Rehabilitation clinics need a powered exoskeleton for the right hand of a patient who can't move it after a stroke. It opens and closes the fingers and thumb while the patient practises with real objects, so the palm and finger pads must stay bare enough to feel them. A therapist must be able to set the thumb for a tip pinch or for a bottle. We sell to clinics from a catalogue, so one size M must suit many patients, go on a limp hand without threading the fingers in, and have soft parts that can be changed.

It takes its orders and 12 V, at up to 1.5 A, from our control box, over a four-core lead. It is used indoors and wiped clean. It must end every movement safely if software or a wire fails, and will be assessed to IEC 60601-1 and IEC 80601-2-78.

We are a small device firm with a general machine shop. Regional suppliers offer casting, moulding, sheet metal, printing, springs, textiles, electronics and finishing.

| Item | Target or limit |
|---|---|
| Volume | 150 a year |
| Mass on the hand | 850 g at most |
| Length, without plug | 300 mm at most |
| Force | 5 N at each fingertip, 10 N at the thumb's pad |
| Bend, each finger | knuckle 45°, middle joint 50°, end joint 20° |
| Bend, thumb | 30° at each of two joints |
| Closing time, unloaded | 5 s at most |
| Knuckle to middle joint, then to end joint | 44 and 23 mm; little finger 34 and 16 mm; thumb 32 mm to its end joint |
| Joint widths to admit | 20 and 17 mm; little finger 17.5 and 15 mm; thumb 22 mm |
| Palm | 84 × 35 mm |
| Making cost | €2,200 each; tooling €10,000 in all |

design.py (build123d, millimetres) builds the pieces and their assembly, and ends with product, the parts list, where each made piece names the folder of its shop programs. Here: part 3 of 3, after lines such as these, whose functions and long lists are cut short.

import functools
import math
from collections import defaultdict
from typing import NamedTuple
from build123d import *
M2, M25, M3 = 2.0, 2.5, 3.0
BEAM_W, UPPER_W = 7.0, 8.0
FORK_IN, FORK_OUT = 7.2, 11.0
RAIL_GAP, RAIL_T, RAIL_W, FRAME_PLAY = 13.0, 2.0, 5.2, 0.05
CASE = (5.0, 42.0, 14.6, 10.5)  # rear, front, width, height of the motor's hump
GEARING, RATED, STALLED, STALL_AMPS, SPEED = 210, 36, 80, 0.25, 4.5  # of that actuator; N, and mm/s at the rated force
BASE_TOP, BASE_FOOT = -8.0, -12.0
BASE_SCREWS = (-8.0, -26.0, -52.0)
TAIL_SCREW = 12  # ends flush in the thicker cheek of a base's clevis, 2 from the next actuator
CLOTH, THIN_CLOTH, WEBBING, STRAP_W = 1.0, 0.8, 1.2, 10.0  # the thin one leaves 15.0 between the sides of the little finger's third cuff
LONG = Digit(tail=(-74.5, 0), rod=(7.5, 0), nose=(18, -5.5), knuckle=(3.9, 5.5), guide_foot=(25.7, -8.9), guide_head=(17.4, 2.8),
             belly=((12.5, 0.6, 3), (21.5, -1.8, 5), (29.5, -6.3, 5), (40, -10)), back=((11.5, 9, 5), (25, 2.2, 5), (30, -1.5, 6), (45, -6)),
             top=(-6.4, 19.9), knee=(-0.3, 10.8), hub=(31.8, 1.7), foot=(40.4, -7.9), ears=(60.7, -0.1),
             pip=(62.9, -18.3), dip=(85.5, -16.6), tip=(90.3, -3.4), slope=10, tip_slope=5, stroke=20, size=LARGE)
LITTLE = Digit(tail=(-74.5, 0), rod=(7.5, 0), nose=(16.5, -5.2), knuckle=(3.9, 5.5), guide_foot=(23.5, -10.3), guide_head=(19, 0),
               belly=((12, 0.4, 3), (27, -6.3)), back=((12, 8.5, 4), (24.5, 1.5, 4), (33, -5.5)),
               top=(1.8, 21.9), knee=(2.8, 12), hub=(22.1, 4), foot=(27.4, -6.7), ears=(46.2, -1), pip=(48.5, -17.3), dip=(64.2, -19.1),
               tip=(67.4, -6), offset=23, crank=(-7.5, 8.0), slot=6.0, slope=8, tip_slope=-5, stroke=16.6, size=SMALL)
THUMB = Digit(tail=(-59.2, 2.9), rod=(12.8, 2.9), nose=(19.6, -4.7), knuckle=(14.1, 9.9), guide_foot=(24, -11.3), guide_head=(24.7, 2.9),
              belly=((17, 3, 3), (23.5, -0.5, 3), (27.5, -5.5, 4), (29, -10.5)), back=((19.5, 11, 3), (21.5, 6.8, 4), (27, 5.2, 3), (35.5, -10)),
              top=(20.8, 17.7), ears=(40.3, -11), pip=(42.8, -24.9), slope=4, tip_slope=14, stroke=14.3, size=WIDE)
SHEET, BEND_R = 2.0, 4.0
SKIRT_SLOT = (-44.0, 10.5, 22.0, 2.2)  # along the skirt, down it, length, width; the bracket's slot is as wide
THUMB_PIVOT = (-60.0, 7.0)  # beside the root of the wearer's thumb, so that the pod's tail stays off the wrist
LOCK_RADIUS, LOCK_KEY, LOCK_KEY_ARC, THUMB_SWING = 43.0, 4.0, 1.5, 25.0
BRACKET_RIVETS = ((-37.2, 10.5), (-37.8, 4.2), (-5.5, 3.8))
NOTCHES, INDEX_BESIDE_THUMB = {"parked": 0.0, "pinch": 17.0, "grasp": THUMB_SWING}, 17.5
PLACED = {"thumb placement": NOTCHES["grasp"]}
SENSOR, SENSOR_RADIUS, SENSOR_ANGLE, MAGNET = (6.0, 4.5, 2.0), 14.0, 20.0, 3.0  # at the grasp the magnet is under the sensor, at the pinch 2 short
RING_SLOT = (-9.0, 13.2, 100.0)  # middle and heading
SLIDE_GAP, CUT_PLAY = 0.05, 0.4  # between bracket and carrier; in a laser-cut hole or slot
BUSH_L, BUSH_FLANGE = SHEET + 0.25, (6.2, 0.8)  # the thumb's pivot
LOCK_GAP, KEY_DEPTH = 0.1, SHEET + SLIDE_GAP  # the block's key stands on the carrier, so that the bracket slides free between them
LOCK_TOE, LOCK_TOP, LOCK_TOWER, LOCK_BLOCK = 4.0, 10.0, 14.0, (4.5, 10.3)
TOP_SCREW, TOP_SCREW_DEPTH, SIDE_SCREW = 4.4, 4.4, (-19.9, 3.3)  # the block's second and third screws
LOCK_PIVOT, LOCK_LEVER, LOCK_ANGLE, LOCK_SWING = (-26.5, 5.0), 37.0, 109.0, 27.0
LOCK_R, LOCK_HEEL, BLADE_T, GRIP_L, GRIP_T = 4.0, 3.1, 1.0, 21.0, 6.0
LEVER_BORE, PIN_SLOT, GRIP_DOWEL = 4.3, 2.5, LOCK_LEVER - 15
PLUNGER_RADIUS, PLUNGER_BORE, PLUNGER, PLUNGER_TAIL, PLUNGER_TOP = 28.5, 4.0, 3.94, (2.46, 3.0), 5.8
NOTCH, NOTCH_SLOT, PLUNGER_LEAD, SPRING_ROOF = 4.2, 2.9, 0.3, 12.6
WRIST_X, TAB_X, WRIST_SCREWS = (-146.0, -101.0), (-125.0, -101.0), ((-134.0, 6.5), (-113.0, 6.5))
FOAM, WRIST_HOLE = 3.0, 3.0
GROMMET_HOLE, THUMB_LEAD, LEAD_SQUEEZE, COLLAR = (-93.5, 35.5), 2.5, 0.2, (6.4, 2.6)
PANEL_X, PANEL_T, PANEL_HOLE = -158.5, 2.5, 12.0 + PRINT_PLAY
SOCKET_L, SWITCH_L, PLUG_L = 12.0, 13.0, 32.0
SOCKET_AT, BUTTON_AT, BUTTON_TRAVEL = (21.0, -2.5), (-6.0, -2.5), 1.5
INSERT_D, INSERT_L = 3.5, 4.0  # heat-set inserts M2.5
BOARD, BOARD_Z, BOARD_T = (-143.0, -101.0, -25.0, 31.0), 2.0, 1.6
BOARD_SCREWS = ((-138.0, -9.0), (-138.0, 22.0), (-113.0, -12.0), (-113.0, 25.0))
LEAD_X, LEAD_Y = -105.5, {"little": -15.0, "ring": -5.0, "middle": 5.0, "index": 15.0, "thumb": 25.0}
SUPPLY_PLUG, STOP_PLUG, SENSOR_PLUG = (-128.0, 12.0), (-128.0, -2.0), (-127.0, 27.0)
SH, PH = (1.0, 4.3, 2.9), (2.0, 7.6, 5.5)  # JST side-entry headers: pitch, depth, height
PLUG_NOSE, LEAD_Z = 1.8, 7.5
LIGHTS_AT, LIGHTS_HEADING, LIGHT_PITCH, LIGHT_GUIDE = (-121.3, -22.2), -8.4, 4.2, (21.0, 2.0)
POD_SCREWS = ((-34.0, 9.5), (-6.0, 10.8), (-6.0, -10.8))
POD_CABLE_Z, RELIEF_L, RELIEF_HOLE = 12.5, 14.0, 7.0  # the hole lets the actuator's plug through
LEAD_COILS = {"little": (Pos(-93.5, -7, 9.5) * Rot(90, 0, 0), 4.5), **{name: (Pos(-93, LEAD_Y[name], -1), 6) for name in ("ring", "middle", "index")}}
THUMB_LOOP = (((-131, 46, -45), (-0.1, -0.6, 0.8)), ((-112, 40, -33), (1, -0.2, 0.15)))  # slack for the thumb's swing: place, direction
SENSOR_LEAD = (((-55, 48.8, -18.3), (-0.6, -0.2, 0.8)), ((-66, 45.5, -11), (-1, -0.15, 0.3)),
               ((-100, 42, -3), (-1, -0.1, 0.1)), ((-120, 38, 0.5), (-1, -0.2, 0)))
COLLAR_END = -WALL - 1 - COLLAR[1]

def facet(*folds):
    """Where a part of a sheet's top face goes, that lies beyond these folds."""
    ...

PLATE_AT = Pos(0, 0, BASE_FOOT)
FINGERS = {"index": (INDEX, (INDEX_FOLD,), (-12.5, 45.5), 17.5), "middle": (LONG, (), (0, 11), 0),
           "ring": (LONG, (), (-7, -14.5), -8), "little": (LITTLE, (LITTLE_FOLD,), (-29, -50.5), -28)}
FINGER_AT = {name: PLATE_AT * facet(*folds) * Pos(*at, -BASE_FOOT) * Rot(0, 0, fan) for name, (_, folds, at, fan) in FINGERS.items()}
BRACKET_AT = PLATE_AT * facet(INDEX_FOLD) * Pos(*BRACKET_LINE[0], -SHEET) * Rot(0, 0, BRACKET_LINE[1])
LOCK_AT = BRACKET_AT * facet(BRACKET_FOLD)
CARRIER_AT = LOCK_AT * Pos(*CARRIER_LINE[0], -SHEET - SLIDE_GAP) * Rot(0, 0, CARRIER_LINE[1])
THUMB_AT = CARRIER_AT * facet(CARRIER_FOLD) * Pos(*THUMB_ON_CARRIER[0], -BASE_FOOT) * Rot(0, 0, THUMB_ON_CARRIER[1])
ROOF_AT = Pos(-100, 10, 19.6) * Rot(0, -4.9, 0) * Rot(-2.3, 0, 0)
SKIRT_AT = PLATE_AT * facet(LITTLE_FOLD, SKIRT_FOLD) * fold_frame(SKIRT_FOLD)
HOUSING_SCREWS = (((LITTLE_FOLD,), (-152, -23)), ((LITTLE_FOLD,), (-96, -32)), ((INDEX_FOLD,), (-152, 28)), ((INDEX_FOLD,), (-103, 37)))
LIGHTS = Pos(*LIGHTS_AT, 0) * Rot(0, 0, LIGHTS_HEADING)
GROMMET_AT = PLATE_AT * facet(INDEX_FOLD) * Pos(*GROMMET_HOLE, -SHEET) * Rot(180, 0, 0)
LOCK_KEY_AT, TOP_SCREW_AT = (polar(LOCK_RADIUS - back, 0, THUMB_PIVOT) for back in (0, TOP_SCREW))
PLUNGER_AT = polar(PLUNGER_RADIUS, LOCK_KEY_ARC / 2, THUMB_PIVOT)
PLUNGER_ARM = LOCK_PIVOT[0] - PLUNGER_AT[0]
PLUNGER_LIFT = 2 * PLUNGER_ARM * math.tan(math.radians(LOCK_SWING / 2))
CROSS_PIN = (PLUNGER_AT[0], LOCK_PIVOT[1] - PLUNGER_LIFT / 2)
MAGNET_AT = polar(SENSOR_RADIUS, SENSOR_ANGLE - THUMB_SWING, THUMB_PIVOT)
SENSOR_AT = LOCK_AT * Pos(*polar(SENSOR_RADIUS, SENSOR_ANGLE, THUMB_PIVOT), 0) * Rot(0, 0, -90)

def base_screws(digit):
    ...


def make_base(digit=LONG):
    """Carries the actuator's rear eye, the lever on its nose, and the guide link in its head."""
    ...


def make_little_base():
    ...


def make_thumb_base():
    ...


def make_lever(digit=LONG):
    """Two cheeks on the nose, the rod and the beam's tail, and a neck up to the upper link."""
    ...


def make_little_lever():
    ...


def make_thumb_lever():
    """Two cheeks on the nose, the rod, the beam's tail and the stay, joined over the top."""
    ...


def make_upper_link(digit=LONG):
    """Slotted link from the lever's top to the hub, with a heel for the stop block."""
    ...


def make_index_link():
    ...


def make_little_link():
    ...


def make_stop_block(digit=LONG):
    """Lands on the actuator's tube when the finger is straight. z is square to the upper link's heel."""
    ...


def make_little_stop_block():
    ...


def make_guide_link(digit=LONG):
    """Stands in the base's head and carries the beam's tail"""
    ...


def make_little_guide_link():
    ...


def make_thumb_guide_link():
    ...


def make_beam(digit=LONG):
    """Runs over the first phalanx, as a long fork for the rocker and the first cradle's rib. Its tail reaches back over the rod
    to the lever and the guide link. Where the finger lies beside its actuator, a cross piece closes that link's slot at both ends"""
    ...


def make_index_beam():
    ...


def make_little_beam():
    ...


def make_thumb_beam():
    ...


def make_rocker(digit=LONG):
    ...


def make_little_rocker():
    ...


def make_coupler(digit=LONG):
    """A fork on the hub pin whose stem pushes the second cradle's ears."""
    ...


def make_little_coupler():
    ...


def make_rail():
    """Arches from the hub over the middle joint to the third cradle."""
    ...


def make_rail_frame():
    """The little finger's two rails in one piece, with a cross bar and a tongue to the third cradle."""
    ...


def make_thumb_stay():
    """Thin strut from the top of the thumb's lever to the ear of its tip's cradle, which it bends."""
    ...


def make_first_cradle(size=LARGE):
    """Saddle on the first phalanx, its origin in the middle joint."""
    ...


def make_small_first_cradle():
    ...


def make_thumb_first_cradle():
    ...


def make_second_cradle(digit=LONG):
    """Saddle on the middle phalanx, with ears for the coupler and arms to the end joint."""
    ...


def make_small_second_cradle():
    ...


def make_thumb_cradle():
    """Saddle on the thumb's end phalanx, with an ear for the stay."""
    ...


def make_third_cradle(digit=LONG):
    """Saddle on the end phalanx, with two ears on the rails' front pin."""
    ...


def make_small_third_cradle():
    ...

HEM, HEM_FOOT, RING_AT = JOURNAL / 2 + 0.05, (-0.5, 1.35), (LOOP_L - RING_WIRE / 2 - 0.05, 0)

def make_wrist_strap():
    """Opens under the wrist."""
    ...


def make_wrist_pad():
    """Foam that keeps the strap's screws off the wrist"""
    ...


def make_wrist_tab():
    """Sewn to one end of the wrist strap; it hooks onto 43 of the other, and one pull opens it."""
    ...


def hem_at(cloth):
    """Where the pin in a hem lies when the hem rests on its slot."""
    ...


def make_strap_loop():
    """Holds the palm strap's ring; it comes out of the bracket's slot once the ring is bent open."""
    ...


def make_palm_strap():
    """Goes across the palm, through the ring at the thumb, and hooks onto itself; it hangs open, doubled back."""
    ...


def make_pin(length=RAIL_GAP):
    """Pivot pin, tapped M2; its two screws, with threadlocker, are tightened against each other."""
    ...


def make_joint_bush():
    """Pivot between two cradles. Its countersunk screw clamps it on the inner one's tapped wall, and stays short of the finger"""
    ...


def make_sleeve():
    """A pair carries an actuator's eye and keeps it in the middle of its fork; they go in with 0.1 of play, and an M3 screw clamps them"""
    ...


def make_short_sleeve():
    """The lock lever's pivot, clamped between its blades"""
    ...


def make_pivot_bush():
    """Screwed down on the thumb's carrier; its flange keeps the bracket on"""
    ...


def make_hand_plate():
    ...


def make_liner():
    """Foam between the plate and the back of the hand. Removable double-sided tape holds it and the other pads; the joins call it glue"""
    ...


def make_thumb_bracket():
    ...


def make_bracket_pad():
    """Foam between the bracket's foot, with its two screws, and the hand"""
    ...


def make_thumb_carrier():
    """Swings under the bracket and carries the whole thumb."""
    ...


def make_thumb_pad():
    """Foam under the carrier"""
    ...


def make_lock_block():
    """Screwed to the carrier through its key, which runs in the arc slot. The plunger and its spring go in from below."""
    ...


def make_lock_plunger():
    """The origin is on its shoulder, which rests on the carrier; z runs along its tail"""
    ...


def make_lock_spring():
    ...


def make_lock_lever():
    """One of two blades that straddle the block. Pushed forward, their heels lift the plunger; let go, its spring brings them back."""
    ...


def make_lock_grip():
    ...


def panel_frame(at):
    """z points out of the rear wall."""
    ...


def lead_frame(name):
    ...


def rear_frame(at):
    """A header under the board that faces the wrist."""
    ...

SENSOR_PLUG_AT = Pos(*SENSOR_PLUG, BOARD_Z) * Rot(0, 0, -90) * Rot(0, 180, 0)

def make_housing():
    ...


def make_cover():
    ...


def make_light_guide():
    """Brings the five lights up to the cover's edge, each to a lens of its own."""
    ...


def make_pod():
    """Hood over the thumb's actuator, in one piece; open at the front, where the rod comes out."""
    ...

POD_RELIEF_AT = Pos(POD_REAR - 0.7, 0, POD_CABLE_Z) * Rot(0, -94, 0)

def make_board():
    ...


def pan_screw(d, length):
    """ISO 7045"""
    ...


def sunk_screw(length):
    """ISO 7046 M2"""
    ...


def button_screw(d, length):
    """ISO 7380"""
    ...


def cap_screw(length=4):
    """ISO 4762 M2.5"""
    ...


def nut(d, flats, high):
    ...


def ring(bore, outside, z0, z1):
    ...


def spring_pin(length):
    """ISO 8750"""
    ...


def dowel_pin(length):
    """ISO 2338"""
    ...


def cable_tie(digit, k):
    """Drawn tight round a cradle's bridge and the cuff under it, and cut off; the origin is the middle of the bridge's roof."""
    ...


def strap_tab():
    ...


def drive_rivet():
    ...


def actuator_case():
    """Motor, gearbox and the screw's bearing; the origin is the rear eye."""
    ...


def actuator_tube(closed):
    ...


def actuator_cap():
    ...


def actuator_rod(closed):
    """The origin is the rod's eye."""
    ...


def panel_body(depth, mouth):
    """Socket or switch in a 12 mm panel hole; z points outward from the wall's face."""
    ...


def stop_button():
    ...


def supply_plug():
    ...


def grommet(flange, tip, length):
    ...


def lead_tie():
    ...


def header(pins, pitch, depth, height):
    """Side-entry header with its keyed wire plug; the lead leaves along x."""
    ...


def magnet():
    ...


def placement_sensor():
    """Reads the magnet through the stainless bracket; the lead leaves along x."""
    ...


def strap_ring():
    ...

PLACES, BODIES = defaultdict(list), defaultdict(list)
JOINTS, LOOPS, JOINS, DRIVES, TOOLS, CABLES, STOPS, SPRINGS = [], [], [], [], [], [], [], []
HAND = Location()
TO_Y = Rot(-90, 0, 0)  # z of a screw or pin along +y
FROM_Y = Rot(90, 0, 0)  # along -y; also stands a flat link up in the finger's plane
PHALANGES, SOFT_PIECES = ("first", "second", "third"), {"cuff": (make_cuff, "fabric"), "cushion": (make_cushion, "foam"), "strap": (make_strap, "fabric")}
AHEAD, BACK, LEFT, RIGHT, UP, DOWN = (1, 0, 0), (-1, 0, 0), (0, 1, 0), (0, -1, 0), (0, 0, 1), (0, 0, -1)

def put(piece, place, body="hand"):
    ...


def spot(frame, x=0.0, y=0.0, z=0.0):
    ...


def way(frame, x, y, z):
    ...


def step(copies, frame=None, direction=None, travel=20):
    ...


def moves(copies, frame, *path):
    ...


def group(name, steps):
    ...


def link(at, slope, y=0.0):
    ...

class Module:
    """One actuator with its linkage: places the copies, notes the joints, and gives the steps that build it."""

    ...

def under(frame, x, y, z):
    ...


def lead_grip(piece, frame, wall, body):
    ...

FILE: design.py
def build_fingers(plate, bracket):
    """The four finger modules on the hand plate; the index's screws hold the thumb's bracket too. The foam leaves the screws free."""
    rivets = [put("Drive rivet", LOCK_AT * Pos(*at, 0)) for at in BRACKET_RIVETS]
    order = [step(plate)]
    for name in ("middle", "ring", "little", "index"):
        frame, digit = FINGER_AT[name], FINGERS[name][0]
        order += [group(name + " finger", Module(name, digit, frame, "hand").finger()), step(f"@{name} finger", frame, UP, 60)]
        if name == "index":
            order += [group("bracket", [step(bracket), step(rivets, LOCK_AT, UP, 6)]), step("@bracket", frame, DOWN)]
        layers = [2 if name == "index" and x in BASE_SCREWS[:2] else 1 for x in BASE_SCREWS]
        order.append(step([put(f"Screw M2.5x{4 + 2 * n}", under(frame, x, 0, BASE_FOOT - n * SHEET)) for x, n in zip(BASE_SCREWS, layers)],
                          frame, DOWN, 10))
    liner, pad = put("Liner", PLATE_AT * Pos(0, 0, -SHEET)), put("Bracket pad", BRACKET_AT * Pos(0, 0, -SHEET - FOAM))
    JOINS.extend([[liner, plate, "glue"], [pad, bracket, "glue"], *([rivet, bracket, "press"] for rivet in rivets)])
    return [*order, step(liner, HAND, DOWN, 30), step(pad, BRACKET_AT, DOWN, 10)]

def build_thumb(plate, bracket):
    """The thumb on its carrier, and the lock that holds it where it is set."""
    on = "thumb mount"
    carrier, pod = put("Thumb carrier", CARRIER_AT, on), put("Pod", THUMB_AT, on)
    inserts = [put("Insert M2.5", under(THUMB_AT, x, y, BASE_FOOT), on) for x, y in POD_SCREWS]
    pad = put("Thumb pad", THUMB_AT * Pos(0, 0, BASE_FOOT - SHEET - FOAM), on)
    magnet = put("Magnet", LOCK_AT * Pos(*MAGNET_AT, -KEY_DEPTH - SHEET), on)
    JOINS.extend([*([insert, pod, "press"] for insert in inserts), [pad, carrier, "glue"], [magnet, carrier, "glue"]])
    thumb = [step(carrier), step(magnet, LOCK_AT, UP, 4),
             group("thumb linkage", Module("thumb", THUMB, THUMB_AT, on).thumb()), step("@thumb linkage", THUMB_AT, UP, 50),
             step([put("Screw M2.5x6", under(THUMB_AT, x, 0, BASE_FOOT - SHEET), on) for x in base_screws(THUMB)], THUMB_AT, DOWN, 10),
             group("pod", [step(pod), step(inserts, THUMB_AT, DOWN, 8), *lead_grip("Strain relief", THUMB_AT * POD_RELIEF_AT, pod, on)]),
             step("@pod", THUMB_AT, BACK, 80),
             step([put("Screw M2.5x6", under(THUMB_AT, x, y, BASE_FOOT - SHEET), on) for x, y in POD_SCREWS], THUMB_AT, DOWN, 10),
             step(pad, THUMB_AT, DOWN, 10)]

    # lock
    near = sum(LOCK_BLOCK) / 2 - GRIP_T / 2
    lever_at, plunger_at = LOCK_AT * link(LOCK_PIVOT, LOCK_ANGLE, near) * FROM_Y, under(LOCK_AT, *PLUNGER_AT, -KEY_DEPTH)
    on_blades = lambda piece, x, z, turn=HAND: put(piece, lever_at * Pos(x, 0, z) * turn, "lock lever")
    lock, plunger = put("Lock block", LOCK_AT, on), put("Lock plunger", plunger_at, "plunger")
    spring = put("Lock spring", LOCK_AT * Pos(*PLUNGER_AT, PLUNGER_TOP), on)
    pin = put("Spring pin 2x8", LOCK_AT * Pos(CROSS_PIN[0], near - BLADE_T, CROSS_PIN[1]) * TO_Y, "plunger")
    far = -GRIP_T - BLADE_T
    blades, dowel = [on_blades("Lock lever", 0, z) for z in (0, far)], on_blades("Spring pin 2x8", GRIP_DOWEL, far)
    JOINS.extend([[pin, plunger, "press"], *([dowel, blade, "press"] for blade in blades)])
    locking = [step(lock), step(put("Screw M2x3", LOCK_AT * Pos(*TOP_SCREW_AT, LOCK_TOP), on), LOCK_AT, UP, 6),
               step(put("Cap screw M2.5x4", LOCK_AT * Pos(SIDE_SCREW[0], LOCK_BLOCK[0], SIDE_SCREW[1]) * FROM_Y, on), LOCK_AT, RIGHT, 6),
               step(spring, LOCK_AT, DOWN, 16), step(plunger, LOCK_AT, DOWN, 10), step(pin, LOCK_AT, RIGHT, 10),
               step(on_blades("Short sleeve", 0, -GRIP_T), lever_at, UP, 8), step(blades[0], lever_at, UP, 5),
               step(on_blades("Washer M3", 0, BLADE_T), lever_at, UP, 5), step(on_blades("Screw M3x12", 0, BLADE_T + 0.5), lever_at, UP, 14),
               step(on_blades("Lock grip", 0, -GRIP_T), lever_at, DOWN, 8), step(on_blades("Pan screw M2.5x6", LOCK_LEVER, BLADE_T), lever_at, UP, 8),
               step(blades[1], lever_at, DOWN, 6), step(dowel, lever_at, DOWN, 10), step(on_blades("Nut M3", 0, far, Rot(180, 0, 0)), lever_at, DOWN, 6)]
    pivot = lambda z: LOCK_AT * Pos(*THUMB_PIVOT, z)
    collar = BUSH_L - SHEET - SLIDE_GAP
    sensor = put("Placement sensor", SENSOR_AT)
    JOINS.append([sensor, bracket, "glue"])
    order = [*lead_grip("Grommet", GROMMET_AT, plate, "hand"), group("thumb", thumb), moves("@thumb", LOCK_AT, DOWN, (0, 50, 0)),
             step(put("Pivot bush", under(pivot(collar), 0, 0, 0), on), LOCK_AT, UP, 8),
             step(put("Screw M2x5", pivot(collar + BUSH_FLANGE[1]), on), LOCK_AT, UP, 10), step(sensor, LOCK_AT, UP, 6),
             group("lock", locking), step("@lock", LOCK_AT, UP, 20),
             step(put("Screw M2x14", LOCK_AT * Pos(*LOCK_KEY_AT, LOCK_TOP), on), LOCK_AT, UP, 16)]
    JOINTS[:0] = [{"name": "thumb placement", "type": "hinge", "on": "hand", "moves": on,
                   "at": spot(pivot(-1)), "axis": way(LOCK_AT, *UP), "range": [0, THUMB_SWING],
                   "after": {"lock": LOCK_SWING}, "holds_by": [plunger, bracket]},
                  {"name": "lock", "type": "hinge", "on": on, "moves": "lock lever", "at": spot(lever_at, 0, 0, -GRIP_T / 2),
                   "axis": way(LOCK_AT, *LEFT), "range": [0, LOCK_SWING], "holds_by": "hand"},
                  {"name": "plunger", "type": "slide", "on": on, "moves": "plunger", "at": spot(plunger_at, 0, 0, -4), "axis": way(LOCK_AT, *UP)}]
    LOOPS.append({"type": "slot", "between": ["lock lever", "plunger"], "at": spot(LOCK_AT, *PLUNGER_AT, CROSS_PIN[1]), "axis": way(LOCK_AT, *LEFT),
                  "along": way(LOCK_AT, PLUNGER_ARM, 0, PLUNGER_LIFT / 2)})
    SPRINGS.append({"copy": spring, "from": [on, spot(LOCK_AT, *PLUNGER_AT, SPRING_ROOF)], "to": ["plunger", spot(LOCK_AT, *PLUNGER_AT, PLUNGER_TOP)]})
    STOPS.extend([{"joint": "lock", "at": 0, "between": [plunger, carrier]}, {"joint": "lock", "at": LOCK_SWING, "between": [pin, lock]},
                  *({"joint": "thumb placement", "at": at, "between": [lock, bracket]} for at in (0, THUMB_SWING))])
    return order


def build_housing():
    """The wrist strap, whose nuts lie under the housing, and the housing with its electrics. The leads are plugged in from above, before the cover."""
    wrist, tab, pad = put("Wrist strap", HAND), put("Wrist tab", HAND), put("Wrist pad", HAND)
    inside = -SHEET - WEBBING
    order = [group("wrist strap", [step(wrist), step(tab, HAND, (0, -1, -1), 10), step(pad, HAND, DOWN, 10)]), step("@wrist strap", HAND, DOWN, 40),
             step([put("Washer M2.5", under(PLATE_AT, *at, inside)) for at in WRIST_SCREWS], HAND, DOWN, 5),
             step([put("Screw M2.5x6", under(PLATE_AT, *at, inside - 0.5)) for at in WRIST_SCREWS], HAND, DOWN, 8),
             step([put("Nut M2.5", PLATE_AT * Pos(*at, 0)) for at in WRIST_SCREWS], HAND, UP, 6)]
    housing, cover, board = put("Housing", HAND), put("Cover", HAND), put("Board", Pos(0, 0, BOARD_Z))
    guide = put("Light guide", LIGHTS * Pos(0, LIGHT_GUIDE[1] / 2, 0) * FROM_Y)
    feet = [PLATE_AT * facet(*folds) * Pos(*at, 0) for folds, at in HOUSING_SCREWS]
    foot_inserts = [put("Insert M2.5", under(foot, 0, 0, 0)) for foot in feet]
    board_inserts = [put("Insert M2.5", under(HAND, *at, BOARD_Z + BOARD_T)) for at in BOARD_SCREWS]
    socket = put("Socket", panel_frame(SOCKET_AT))
    switch = put("Stop switch", panel_frame(BUTTON_AT))
    button = put("Stop button", panel_frame(BUTTON_AT), "stop button")
    plugs = [*(put("Actuator plug", lead_frame(name)) for name in LEAD_Y), put("Supply header", rear_frame(SUPPLY_PLUG)),
             put("Switch header", rear_frame(STOP_PLUG)), put("Sensor header", SENSOR_PLUG_AT)]
    JOINS.extend([[tab, wrist, "sew"], [pad, wrist, "glue"], [guide, housing, "glue"], [cover, housing, "snap"],
                  *([i, housing, "press"] for i in foot_inserts + board_inserts), *([p, board, "solder"] for p in plugs)])
    case = [step(housing), *(step(insert, foot, DOWN, 8) for insert, foot in zip(foot_inserts, feet)), step(board_inserts, HAND, DOWN, 30),
            step(socket, HAND, BACK), step([switch, button], HAND, BACK),
            *(moves(put("Panel nut", under(panel_frame(at), 0, 0, -PANEL_T)), HAND, (11, 0, 0), (0, 0, -25)) for at in (SOCKET_AT, BUTTON_AT)),
            step(guide, HAND, UP),
            group("board", [step(board), step(plugs[:-3], HAND, UP, 8), step(plugs[-3:], HAND, DOWN, 8)]), step("@board", HAND, DOWN, 30),
            step([put("Screw M2.5x6", under(HAND, *at, BOARD_Z)) for at in BOARD_SCREWS], HAND, DOWN, 25)]
    plug = put("Supply plug", panel_frame(SOCKET_AT))
    JOINS.append([plug, socket, "press"])  # it is pushed in and pulled out by hand
    order += [group("housing", case), step("@housing", HAND, UP, 50),
              *(step(put("Screw M2.5x6", under(foot, 0, 0, -SHEET)), foot, DOWN, 10) for foot in feet),
              step(cover, ROOF_AT, UP), step(plug, HAND, BACK)]
    JOINTS.append({"name": "stop", "type": "slide", "on": "hand", "moves": "stop button", "at": spot(panel_frame(BUTTON_AT)),
                   "axis": way(HAND, 1, 0, 0), "range": [0, BUTTON_TRAVEL], "holds_by": [switch, button]})
    return order


def build_palm_strap(plate, bracket):
    skirt = SKIRT_AT * Pos(-SKIRT_SLOT[0], SKIRT_SLOT[1] + 0.5, -SHEET / 2)
    keeper = LOCK_AT * Pos(*RING_SLOT[:2], -SHEET / 2) * Rot(0, 0, RING_SLOT[2] + 180) * Pos(0, 0.5, 0)
    loop, strap = put("Strap loop", keeper), put("Palm strap", skirt)
    loop_pin, strap_pin = (put("Dowel pin 2.5x12", at * Pos(-6, *hem_at(cloth)) * Rot(0, 90, 0)) for at, cloth in ((keeper, CLOTH), (skirt, WEBBING)))
    hoop = put("Strap ring", keeper * Pos(0, *RING_AT) * Rot(-50, 0, 0))
    JOINS.extend([[strap, plate, "tie"], [loop, bracket, "tie"], [strap, strap_pin, "tie"], [loop, loop_pin, "tie"], [hoop, loop, "tie"]])
    return [{"put": [loop], "in_place": "threaded"}, step(loop_pin, keeper, BACK, 14),
            {"put": [strap], "in_place": "threaded"}, step(strap_pin, skirt, BACK, 14), {"put": [hoop], "in_place": "opened"}]


def build_hand():
    """Places every copy, and gives the order of assembly."""
    plate, bracket = put("Hand plate", PLATE_AT), put("Thumb bracket", BRACKET_AT)
    return [*build_fingers(plate, bracket), *build_thumb(plate, bracket), *build_housing(), *build_palm_strap(plate, bracket)]


def wire_up():
    def cable(d, *points):
        CABLES.append({"d": d, "finish": "black rubber", "through": [[body, spot(frame, *at), way(frame, *direction)]
                                                                     for body, frame, at, direction in points]})

    into = lambda frame, size: ("hand", frame, (size[1] / 2 + PLUG_NOSE, 0, size[2] / 2), BACK)
    for name, (digit, *_) in FINGERS.items():
        frame, radius = LEAD_COILS[name]
        coil = [("hand", frame * Rot(0, -90 * k, 0), (0, 1.6 - 0.8 * k, radius), BACK) for k in range(name == "little", 5)]
        cable(1.2, (name + " actuator", FINGER_AT[name], (digit.tail[0] + CASE[0], 0, LEAD_Z), BACK), *coil, into(lead_frame(name), SH))
    cable(THUMB_LEAD, ("thumb actuator", THUMB_AT, (THUMB.tail[0] + CASE[0], 0, THUMB.tail[1] + LEAD_Z), BACK),
          *(("thumb mount", THUMB_AT * POD_RELIEF_AT, (0, 0, z), UP) for z in (COLLAR_END, RELIEF_L)),
          *(("hand", HAND, at, direction) for at, direction in THUMB_LOOP),
          *(("hand", GROMMET_AT, (0, 0, z), DOWN) for z in (1.2, COLLAR_END)),
          ("hand", HAND, (-92.5, 32, 0), (0, -0.6, 0.8)), into(lead_frame("thumb"), SH))
    cable(1.2, ("hand", SENSOR_AT, (SENSOR[0] - SENSOR[1] / 2, 0, SENSOR[2] / 2), AHEAD),
          *(("hand", HAND, at, direction) for at, direction in SENSOR_LEAD), into(SENSOR_PLUG_AT, SH))
    for at, depth, plug, poles in ((SOCKET_AT, SOCKET_L, SUPPLY_PLUG, 4), (BUTTON_AT, SWITCH_L, STOP_PLUG, 2)):
        for y in (PH[0] * (pole - (poles - 1) / 2) for pole in range(poles)):
            cable(1.2, ("hand", panel_frame(at), (0, y, -depth), DOWN), into(rear_frame(plug) * Pos(0, y, 0), PH))
    cable(4.0, ("hand", panel_frame(SOCKET_AT), (0, 0, PLUG_L), UP), ("hand", panel_frame(SOCKET_AT), (-6, 0, PLUG_L + 35), (-0.35, 0, 1)))


ALLOY = "aluminium 6061-T6"
STRONG_ALLOY = "aluminium 7075-T6"  # for the links that take a stalled actuator's force, away from the skin
BENT_ALLOY = "aluminium 5052-H32"
BENT_STEEL = "stainless steel 304"
SATIN = "anodised aluminium"
BLACK = "#16161a fabric"
# name: (function, material, finish)
MADE = {
    "Hand plate": (make_hand_plate, BENT_ALLOY, SATIN), "Thumb bracket": (make_thumb_bracket, BENT_STEEL, "stainless steel"),
    "Thumb carrier": (make_thumb_carrier, BENT_STEEL, "stainless steel"),
    "Base": (make_base, ALLOY, SATIN), "Little base": (make_little_base, ALLOY, SATIN), "Thumb base": (make_thumb_base, ALLOY, SATIN),
    "Lever": (make_lever, STRONG_ALLOY, SATIN),
    "Little lever": (make_little_lever, STRONG_ALLOY, SATIN), "Thumb lever": (make_thumb_lever, ALLOY, SATIN),
    "Upper link": (make_upper_link, STRONG_ALLOY, SATIN), "Index link": (make_index_link, STRONG_ALLOY, SATIN),
    "Little link": (make_little_link, STRONG_ALLOY, SATIN), "Thumb stay": (make_thumb_stay, ALLOY, SATIN),
    "Guide link": (make_guide_link, ALLOY, SATIN), "Little guide link": (make_little_guide_link, ALLOY, SATIN),
    "Thumb guide link": (make_thumb_guide_link, ALLOY, SATIN),
    "Stop block": (make_stop_block, "acetal (POM)", "black plastic"), "Little stop block": (make_little_stop_block, "acetal (POM)", "black plastic"),
    "Beam": (make_beam, STRONG_ALLOY, SATIN), "Index beam": (make_index_beam, STRONG_ALLOY, SATIN),
    "Little beam": (make_little_beam, STRONG_ALLOY, SATIN), "Thumb beam": (make_thumb_beam, STRONG_ALLOY, SATIN),
    "Rocker": (make_rocker, ALLOY, SATIN), "Little rocker": (make_little_rocker, ALLOY, SATIN),
    "Coupler": (make_coupler, ALLOY, SATIN), "Little coupler": (make_little_coupler, ALLOY, SATIN),
    "Rail": (make_rail, ALLOY, SATIN), "Rail frame": (make_rail_frame, ALLOY, SATIN),
    "First cradle": (make_first_cradle, ALLOY, SATIN), "Second cradle": (make_second_cradle, ALLOY, SATIN),
    "Third cradle": (make_third_cradle, ALLOY, SATIN), "Thumb cradle": (make_thumb_cradle, ALLOY, SATIN),
    "Small first cradle": (make_small_first_cradle, ALLOY, SATIN), "Small second cradle": (make_small_second_cradle, ALLOY, SATIN),
    "Small third cradle": (make_small_third_cradle, ALLOY, SATIN), "Thumb first cradle": (make_thumb_first_cradle, ALLOY, SATIN),
    **{f"Pin {length:g}": (functools.partial(make_pin, length), "stainless steel 303", "stainless steel")
       for length in (BEAM_W, UPPER_W, FORK_OUT, RAIL_GAP)},
    "Joint bush": (make_joint_bush, "stainless steel 303", "stainless steel"),
    "Sleeve": (make_sleeve, "phosphor bronze", "bronze"), "Short sleeve": (make_short_sleeve, "phosphor bronze", "bronze"),
    "Pivot bush": (make_pivot_bush, "phosphor bronze", "nickel"),
    "Lock block": (make_lock_block, ALLOY, SATIN), "Lock lever": (make_lock_lever, BENT_STEEL, "stainless steel"),
    "Lock grip": (make_lock_grip, ALLOY, SATIN), "Lock plunger": (make_lock_plunger, "stainless steel 303", "stainless steel"),
    "Lock spring": (make_lock_spring, "stainless steel 304", "stainless steel"),
    "Housing": (make_housing, "PA12", "#55564f paint"), "Cover": (make_cover, "PA12", "#f1ece0 paint"), "Pod": (make_pod, "PA12", "#f1ece0 paint"),
    "Light guide": (make_light_guide, "acrylic", "#3fe02a plastic"), "Board": (make_board, "FR4", "green"),
    **{f"{prefix}{nth} {piece}".capitalize(): (functools.partial(make, digit, k), material, BLACK if material == "fabric" else "black foam")
       for prefix, digit, count in (("", LONG, 3), ("Small ", LITTLE, 3), ("Thumb ", THUMB, 2))
       for k, nth in enumerate(PHALANGES[:count]) for piece, (make, material) in SOFT_PIECES.items()},
    "Wrist strap": (make_wrist_strap, "fabric", BLACK), "Wrist tab": (make_wrist_tab, "fabric", BLACK),
    "Strap loop": (make_strap_loop, "fabric", BLACK), "Palm strap": (make_palm_strap, "fabric", BLACK),
    "Liner": (make_liner, "foam", "black foam"), "Thumb pad": (make_thumb_pad, "foam", "black foam"),
    "Bracket pad": (make_bracket_pad, "foam", "black foam"), "Wrist pad": (make_wrist_pad, "foam", "black foam"),
}


def thread(male, d, pitch, z0, z1):
    return {"threads": [{"male": male, "d": d, "pitch": pitch, "from": [0, 0, z0], "to": [0, 0, z1]}]}


def actuator_pieces(prefix, closed, stroke):
    unit = f"linear actuator L12-{stroke}, 12 V {STALL_AMPS} A, {GEARING}:1 gearbox, lead screw, {STALLED} N, with potentiometer"
    return {prefix + "case": (actuator_case, {"bought": unit, "finish": "black plastic", "grams": 21}),
            prefix + "tube": (lambda: actuator_tube(closed), {"bought": unit, "finish": "aluminium", "grams": 2.5 + (stroke - 10) * 0.175}),
            prefix + "cap": (actuator_cap, {"bought": unit, "finish": "black plastic", "grams": 0.5}),
            prefix + "rod": (lambda: actuator_rod(closed), {"bought": unit, "finish": "aluminium", "grams": 4 + (stroke - 10) * 0.125})}


TIE = {"bought": "cable tie 1.8 x 71, 80 N", "material": "PA6", "finish": "black plastic", "grams": 0.06}
STEEL, SWITCH = {"finish": "stainless steel"}, "latching stop switch 12 mm, 24 V 3 A"
BOUGHT = {
    **actuator_pieces("Actuator ", math.dist(LONG.tail, LONG.rod), 30),
    **actuator_pieces("Thumb actuator ", math.dist(THUMB.tail, THUMB.rod), 20),
    **{f"Screw M2x{n}": (functools.partial(pan_screw, M2, n), {"bought": f"ISO7045 M2x{n}", **STEEL}) for n in (3, 5, 14)},
    "Pan screw M2.5x6": (lambda: pan_screw(M25, 6), {"bought": "ISO7045 M2.5x6", **STEEL}),
    **{f"Screw M{d:g}x{n}": (functools.partial(button_screw, d, n), {"bought": f"ISO7380 M{d:g}x{n}", **STEEL})
       for d, n in ((M25, 6), (M25, 8), (M3, TAIL_SCREW), (M3, 14))},
    **{f"Countersunk screw M2x{n}": (functools.partial(sunk_screw, n), {"bought": f"countersunk cross-recess screw ISO 7046 M2 x {n}", **STEEL,
                                                                        "material": "stainless steel 304", "grams": grams, **thread(True, 2, 0.4, -1.2, -n)})
       for n, grams in ((3, 0.1), (6, 0.18))},
    "Cap screw M2.5x4": (cap_screw, {"bought": "ISO4762 M2.5x4", **STEEL}),
    "Nut M3": (lambda: nut(M3, 5.5, 2.4), {"bought": "ISO4032 M3", **STEEL}),
    "Nut M2.5": (lambda: nut(M25, 5, 2), {"bought": "ISO4032 M2.5", **STEEL}),
    "Washer M3": (lambda: ring(3.2, 7, 0, 0.5), {"bought": "ISO7089 M3", **STEEL}),
    "Washer M2.5": (lambda: ring(2.7, 6, 0, 0.5), {"bought": "ISO7089 M2.5", **STEEL}),
    "Spring pin 2x8": (lambda: spring_pin(8), {"bought": "coiled spring pin ISO 8750 2 x 8", "material": "stainless steel 304", "grams": 0.13, **STEEL}),
    **{f"Dowel pin 2.5x{n}": (functools.partial(dowel_pin, n), {"bought": f"ISO2338 2.5x{n}", **STEEL}) for n in (8, 12)},
    **{name + " tie": (functools.partial(cable_tie, digit, k), TIE)
       for name, digit, k in (("First", LONG, 0), ("Second", LONG, 1), ("Small second", LITTLE, 1), ("Third", LONG, 2), ("Small third", LITTLE, 2))},
    "Strap tab": (strap_tab, {"bought": "sew-on pull tab for narrow tape", "material": "TPU", "finish": "black plastic", "grams": 0.07}),
    "Drive rivet": (drive_rivet, {"bought": "round-head drive rivet 2 x 2", "material": "stainless steel 304", "grams": 0.1, **STEEL}),
    "Insert M2.5": (lambda: ring(M25, INSERT_D, -INSERT_L, 0), {"bought": "INSERT M2.5x4"}),
    "Socket": (lambda: panel_body(SOCKET_L, 8.9), {"bought": "panel socket 12 mm, 4 poles, keyed, 30 V 3 A",
                                                   "finish": "black plastic", "grams": 5, **thread(True, 12, 0.75, 0, -8)}),
    "Supply plug": (supply_plug, {"bought": "moulded plug, 4 poles, keyed, 30 V 3 A", "finish": "black plastic", "grams": 7}),
    "Stop switch": (lambda: panel_body(SWITCH_L, 10.5), {"bought": SWITCH, "finish": "dark grey plastic",
                                                         "grams": 5, **thread(True, 12, 0.75, 0, -8)}),
    "Stop button": (stop_button, {"bought": SWITCH, "finish": "#b3301e plastic", "grams": 1}),
    "Panel nut": (lambda: nut(12, 14, 2), {"bought": "panel nut M12 x 0.75", "material": "brass C360",
                                           "finish": "nickel", "grams": 1, **thread(False, 12, 0.75, 0, 2)}),
    "Grommet": (lambda: grommet(9, 9, 1.2), {"bought": "slit cable grommet with a collar, for a 7 mm hole",
                                             "material": "rubber EPDM", "finish": "black rubber", "grams": 0.4}),
    "Strain relief": (lambda: grommet(9, 5.2, RELIEF_L), {"bought": "slit strain relief with a collar, for a 7 mm hole",
                                                          "material": "rubber EPDM", "finish": "black rubber", "grams": 0.8}),
    "Lead tie": (lead_tie, TIE),
    "Actuator plug": (lambda: header(5, *SH), {"bought": "JST SH header and plug, 5 poles, 1 A", "finish": "white plastic", "grams": 0.4}),
    "Supply header": (lambda: header(4, *PH), {"bought": "JST PH header and plug, 4 poles, 2 A", "finish": "white plastic", "grams": 0.5}),
    "Sensor header": (lambda: header(3, *SH), {"bought": "JST SH header and plug, 3 poles, 1 A", "finish": "white plastic", "grams": 0.3}),
    "Switch header": (lambda: header(2, *PH), {"bought": "JST PH header and plug, 2 poles, 2 A", "finish": "white plastic", "grams": 0.3}),
    "Magnet": (magnet, {"bought": "MAGNET 3x2", "finish": "nickel"}),
    "Placement sensor": (placement_sensor, {"bought": "linear Hall sensor 5 V 3 mA, potted, with a 3-core lead", "finish": "black plastic", "grams": 0.2}),
    "Strap ring": (strap_ring, {"bought": "rectangular strap ring 16 mm", "material": "stainless steel 304", "grams": 0.9, **STEEL}),
}


PINCH = {"thumb placement": NOTCHES["pinch"], "thumb": 1.6, "index": 17.8,
         **{name: FINGERS[name][0].stroke - 0.3 for name in ("middle", "ring", "little")}}
LET_GO, GRASP = {"index": 14.0}, {**PLACED, "thumb": THUMB.stroke - 0.3, "index": INDEX_BESIDE_THUMB}


def set_thumb(notch):
    held = {"lock": LOCK_SWING}
    return [{"move": move, "seconds": 0.3} for move in (held, {**held, "thumb placement": NOTCHES[notch]}, {"lock": 0})]


def copies(piece):
    shape = {**MADE, **BOUGHT}[piece][0]()
    return [place * shape for place in PLACES[piece]]


if __name__ == "__main__":
    order = build_hand()
    wire_up()
    assembly = Compound(children=[
        *copies("Hand plate"),  # Hand plate
        *copies("Thumb bracket"),  # Thumb bracket
        *copies("Thumb carrier"),  # Thumb carrier
        *copies("Base"),  # Base
        *copies("Little base"),  # Little base
        *copies("Thumb base"),  # Thumb base
        *copies("Lever"),  # Lever
        *copies("Little lever"),  # Little lever
        *copies("Thumb lever"),  # Thumb lever
        *copies("Upper link"),  # Upper link
        *copies("Index link"),  # Index link
        *copies("Little link"),  # Little link
        *copies("Thumb stay"),  # Thumb stay
        *copies("Guide link"),  # Guide link
        *copies("Little guide link"),  # Little guide link
        *copies("Thumb guide link"),  # Thumb guide link
        *copies("Stop block"),  # Stop block
        *copies("Little stop block"),  # Little stop block
        *copies("Beam"),  # Beam
        *copies("Index beam"),  # Index beam
        *copies("Little beam"),  # Little beam
        *copies("Thumb beam"),  # Thumb beam
        *copies("Rocker"),  # Rocker
        *copies("Little rocker"),  # Little rocker
        *copies("Coupler"),  # Coupler
        *copies("Little coupler"),  # Little coupler
        *copies("Rail"),  # Rail
        *copies("Rail frame"),  # Rail frame
        *copies("First cradle"),  # First cradle
        *copies("Second cradle"),  # Second cradle
        *copies("Third cradle"),  # Third cradle
        *copies("Thumb cradle"),  # Thumb cradle
        *copies("Small first cradle"),  # Small first cradle
        *copies("Small second cradle"),  # Small second cradle
        *copies("Small third cradle"),  # Small third cradle
        *copies("Thumb first cradle"),  # Thumb first cradle
        *copies("Pin 7"),  # Pin 7
        *copies("Pin 8"),  # Pin 8
        *copies("Pin 11"),  # Pin 11
        *copies("Pin 13"),  # Pin 13
        *copies("Joint bush"),  # Joint bush
        *copies("Sleeve"),  # Sleeve
        *copies("Short sleeve"),  # Short sleeve
        *copies("Pivot bush"),  # Pivot bush
        *copies("Lock block"),  # Lock block
        *copies("Lock lever"),  # Lock lever
        *copies("Lock grip"),  # Lock grip
        *copies("Lock plunger"),  # Lock plunger
        *copies("Lock spring"),  # Lock spring
        *copies("Housing"),  # Housing
        *copies("Cover"),  # Cover
        *copies("Pod"),  # Pod
        *copies("Light guide"),  # Light guide
        *copies("Board"),  # Board
        *copies("First cuff"),  # First cuff
        *copies("First cushion"),  # First cushion
        *copies("First strap"),  # First strap
        *copies("Second cuff"),  # Second cuff
        *copies("Second cushion"),  # Second cushion
        *copies("Second strap"),  # Second strap
        *copies("Third cuff"),  # Third cuff
        *copies("Third cushion"),  # Third cushion
        *copies("Third strap"),  # Third strap
        *copies("Small first cuff"),  # Small first cuff
        *copies("Small first cushion"),  # Small first cushion
        *copies("Small first strap"),  # Small first strap
        *copies("Small second cuff"),  # Small second cuff
        *copies("Small second cushion"),  # Small second cushion
        *copies("Small second strap"),  # Small second strap
        *copies("Small third cuff"),  # Small third cuff
        *copies("Small third cushion"),  # Small third cushion
        *copies("Small third strap"),  # Small third strap
        *copies("Thumb first cuff"),  # Thumb first cuff
        *copies("Thumb first cushion"),  # Thumb first cushion
        *copies("Thumb first strap"),  # Thumb first strap
        *copies("Thumb second cuff"),  # Thumb second cuff
        *copies("Thumb second cushion"),  # Thumb second cushion
        *copies("Thumb second strap"),  # Thumb second strap
        *copies("Wrist strap"),  # Wrist strap
        *copies("Wrist tab"),  # Wrist tab
        *copies("Strap loop"),  # Strap loop
        *copies("Palm strap"),  # Palm strap
        *copies("Liner"),  # Liner
        *copies("Thumb pad"),  # Thumb pad
        *copies("Bracket pad"),  # Bracket pad
        *copies("Wrist pad"),  # Wrist pad
        *copies("Actuator case"),  # Actuator case
        *copies("Actuator tube"),  # Actuator tube
        *copies("Actuator cap"),  # Actuator cap
        *copies("Actuator rod"),  # Actuator rod
        *copies("Thumb actuator case"),  # Thumb actuator case
        *copies("Thumb actuator tube"),  # Thumb actuator tube
        *copies("Thumb actuator cap"),  # Thumb actuator cap
        *copies("Thumb actuator rod"),  # Thumb actuator rod
        *copies("Screw M2x3"),  # Screw M2x3
        *copies("Screw M2x5"),  # Screw M2x5
        *copies("Screw M2x14"),  # Screw M2x14
        *copies("Pan screw M2.5x6"),  # Pan screw M2.5x6
        *copies("Screw M2.5x6"),  # Screw M2.5x6
        *copies("Screw M2.5x8"),  # Screw M2.5x8
        *copies("Screw M3x12"),  # Screw M3x12
        *copies("Screw M3x14"),  # Screw M3x14
        *copies("Countersunk screw M2x3"),  # Countersunk screw M2x3
        *copies("Countersunk screw M2x6"),  # Countersunk screw M2x6
        *copies("Cap screw M2.5x4"),  # Cap screw M2.5x4
        *copies("Nut M3"),  # Nut M3
        *copies("Nut M2.5"),  # Nut M2.5
        *copies("Washer M3"),  # Washer M3
        *copies("Washer M2.5"),  # Washer M2.5
        *copies("Spring pin 2x8"),  # Spring pin 2x8
        *copies("Dowel pin 2.5x8"),  # Dowel pin 2.5x8
        *copies("Dowel pin 2.5x12"),  # Dowel pin 2.5x12
        *copies("First tie"),  # First tie
        *copies("Second tie"),  # Second tie
        *copies("Small second tie"),  # Small second tie
        *copies("Third tie"),  # Third tie
        *copies("Small third tie"),  # Small third tie
        *copies("Strap tab"),  # Strap tab
        *copies("Drive rivet"),  # Drive rivet
        *copies("Insert M2.5"),  # Insert M2.5
        *copies("Socket"),  # Socket
        *copies("Supply plug"),  # Supply plug
        *copies("Stop switch"),  # Stop switch
        *copies("Stop button"),  # Stop button
        *copies("Panel nut"),  # Panel nut
        *copies("Grommet"),  # Grommet
        *copies("Strain relief"),  # Strain relief
        *copies("Lead tie"),  # Lead tie
        *copies("Actuator plug"),  # Actuator plug
        *copies("Supply header"),  # Supply header
        *copies("Sensor header"),  # Sensor header
        *copies("Switch header"),  # Switch header

        *copies("Magnet"),  # Magnet
        *copies("Placement sensor"),  # Placement sensor
        *copies("Strap ring"),  # Strap ring
    ])
    product = {
        "name": "Powered five-finger hand exoskeleton",
        "yearly": 150,
        "pieces": {**{name: {"folder": name.lower().replace(" ", "_"), "material": material, "finish": finish}
                      for name, (_, material, finish) in MADE.items()},
                   **{name: entry for name, (_, entry) in BOUGHT.items()}},
        "bodies": BODIES,
        "joins": JOINS,
        "joints": JOINTS,
        "loops": LOOPS,
        "stops": STOPS,
        "springs": SPRINGS,
        "drives": DRIVES,
        "tools": TOOLS,
        # Supply: 12 V 1.5 A from the control box, through plug, socket and four wires (12 V, 0 V, TX, RX) to the supply header and a 2 A fuse.
        # Motor rail: 12 V 0.9 A, through the stop switch (two wires) to five DRV8871 bridges, one for each actuator.
        # A bridge limits its motor to 0.18 A, of 0.25 A stalled, and so the force on a digit that resists.
        # Logic rail: 5 V 60 mA from an AMS1117, for the ATmega328P, five lights, the five potentiometers (ADC0 to ADC2, ADC6, ADC7) and the Hall sensor.
        # Each actuator has one 5-core lead (motor +, motor -, 5 V, wiper, 0 V) with a keyed plug.
        # The thumb's placement sensor has a 3-core lead (5 V, signal, 0 V) to ADC5, with a keyed plug under the board.
        # All six inputs are pulled down: a broken wire reads 0 V, which no place in the working range gives, and that drive stops.
        # There are no brakes: an unpowered screw holds 45 N, and gives way to a finger that pushes harder.
        "cables": CABLES,
        "order": order,
        "show": [*set_thumb("pinch"), {"light": True, "seconds": 0.2}, {"move": PINCH, "seconds": 4.4}, {"move": LET_GO, "seconds": 0.9},
                 *set_thumb("grasp"), {"move": GRASP, "seconds": 2.8}],
        "stands": False,
        "mounted": ["Hand plate-1"],  # strapped to the wearer's hand
        "spec": {"grams": 745, "volts": 12},
    }
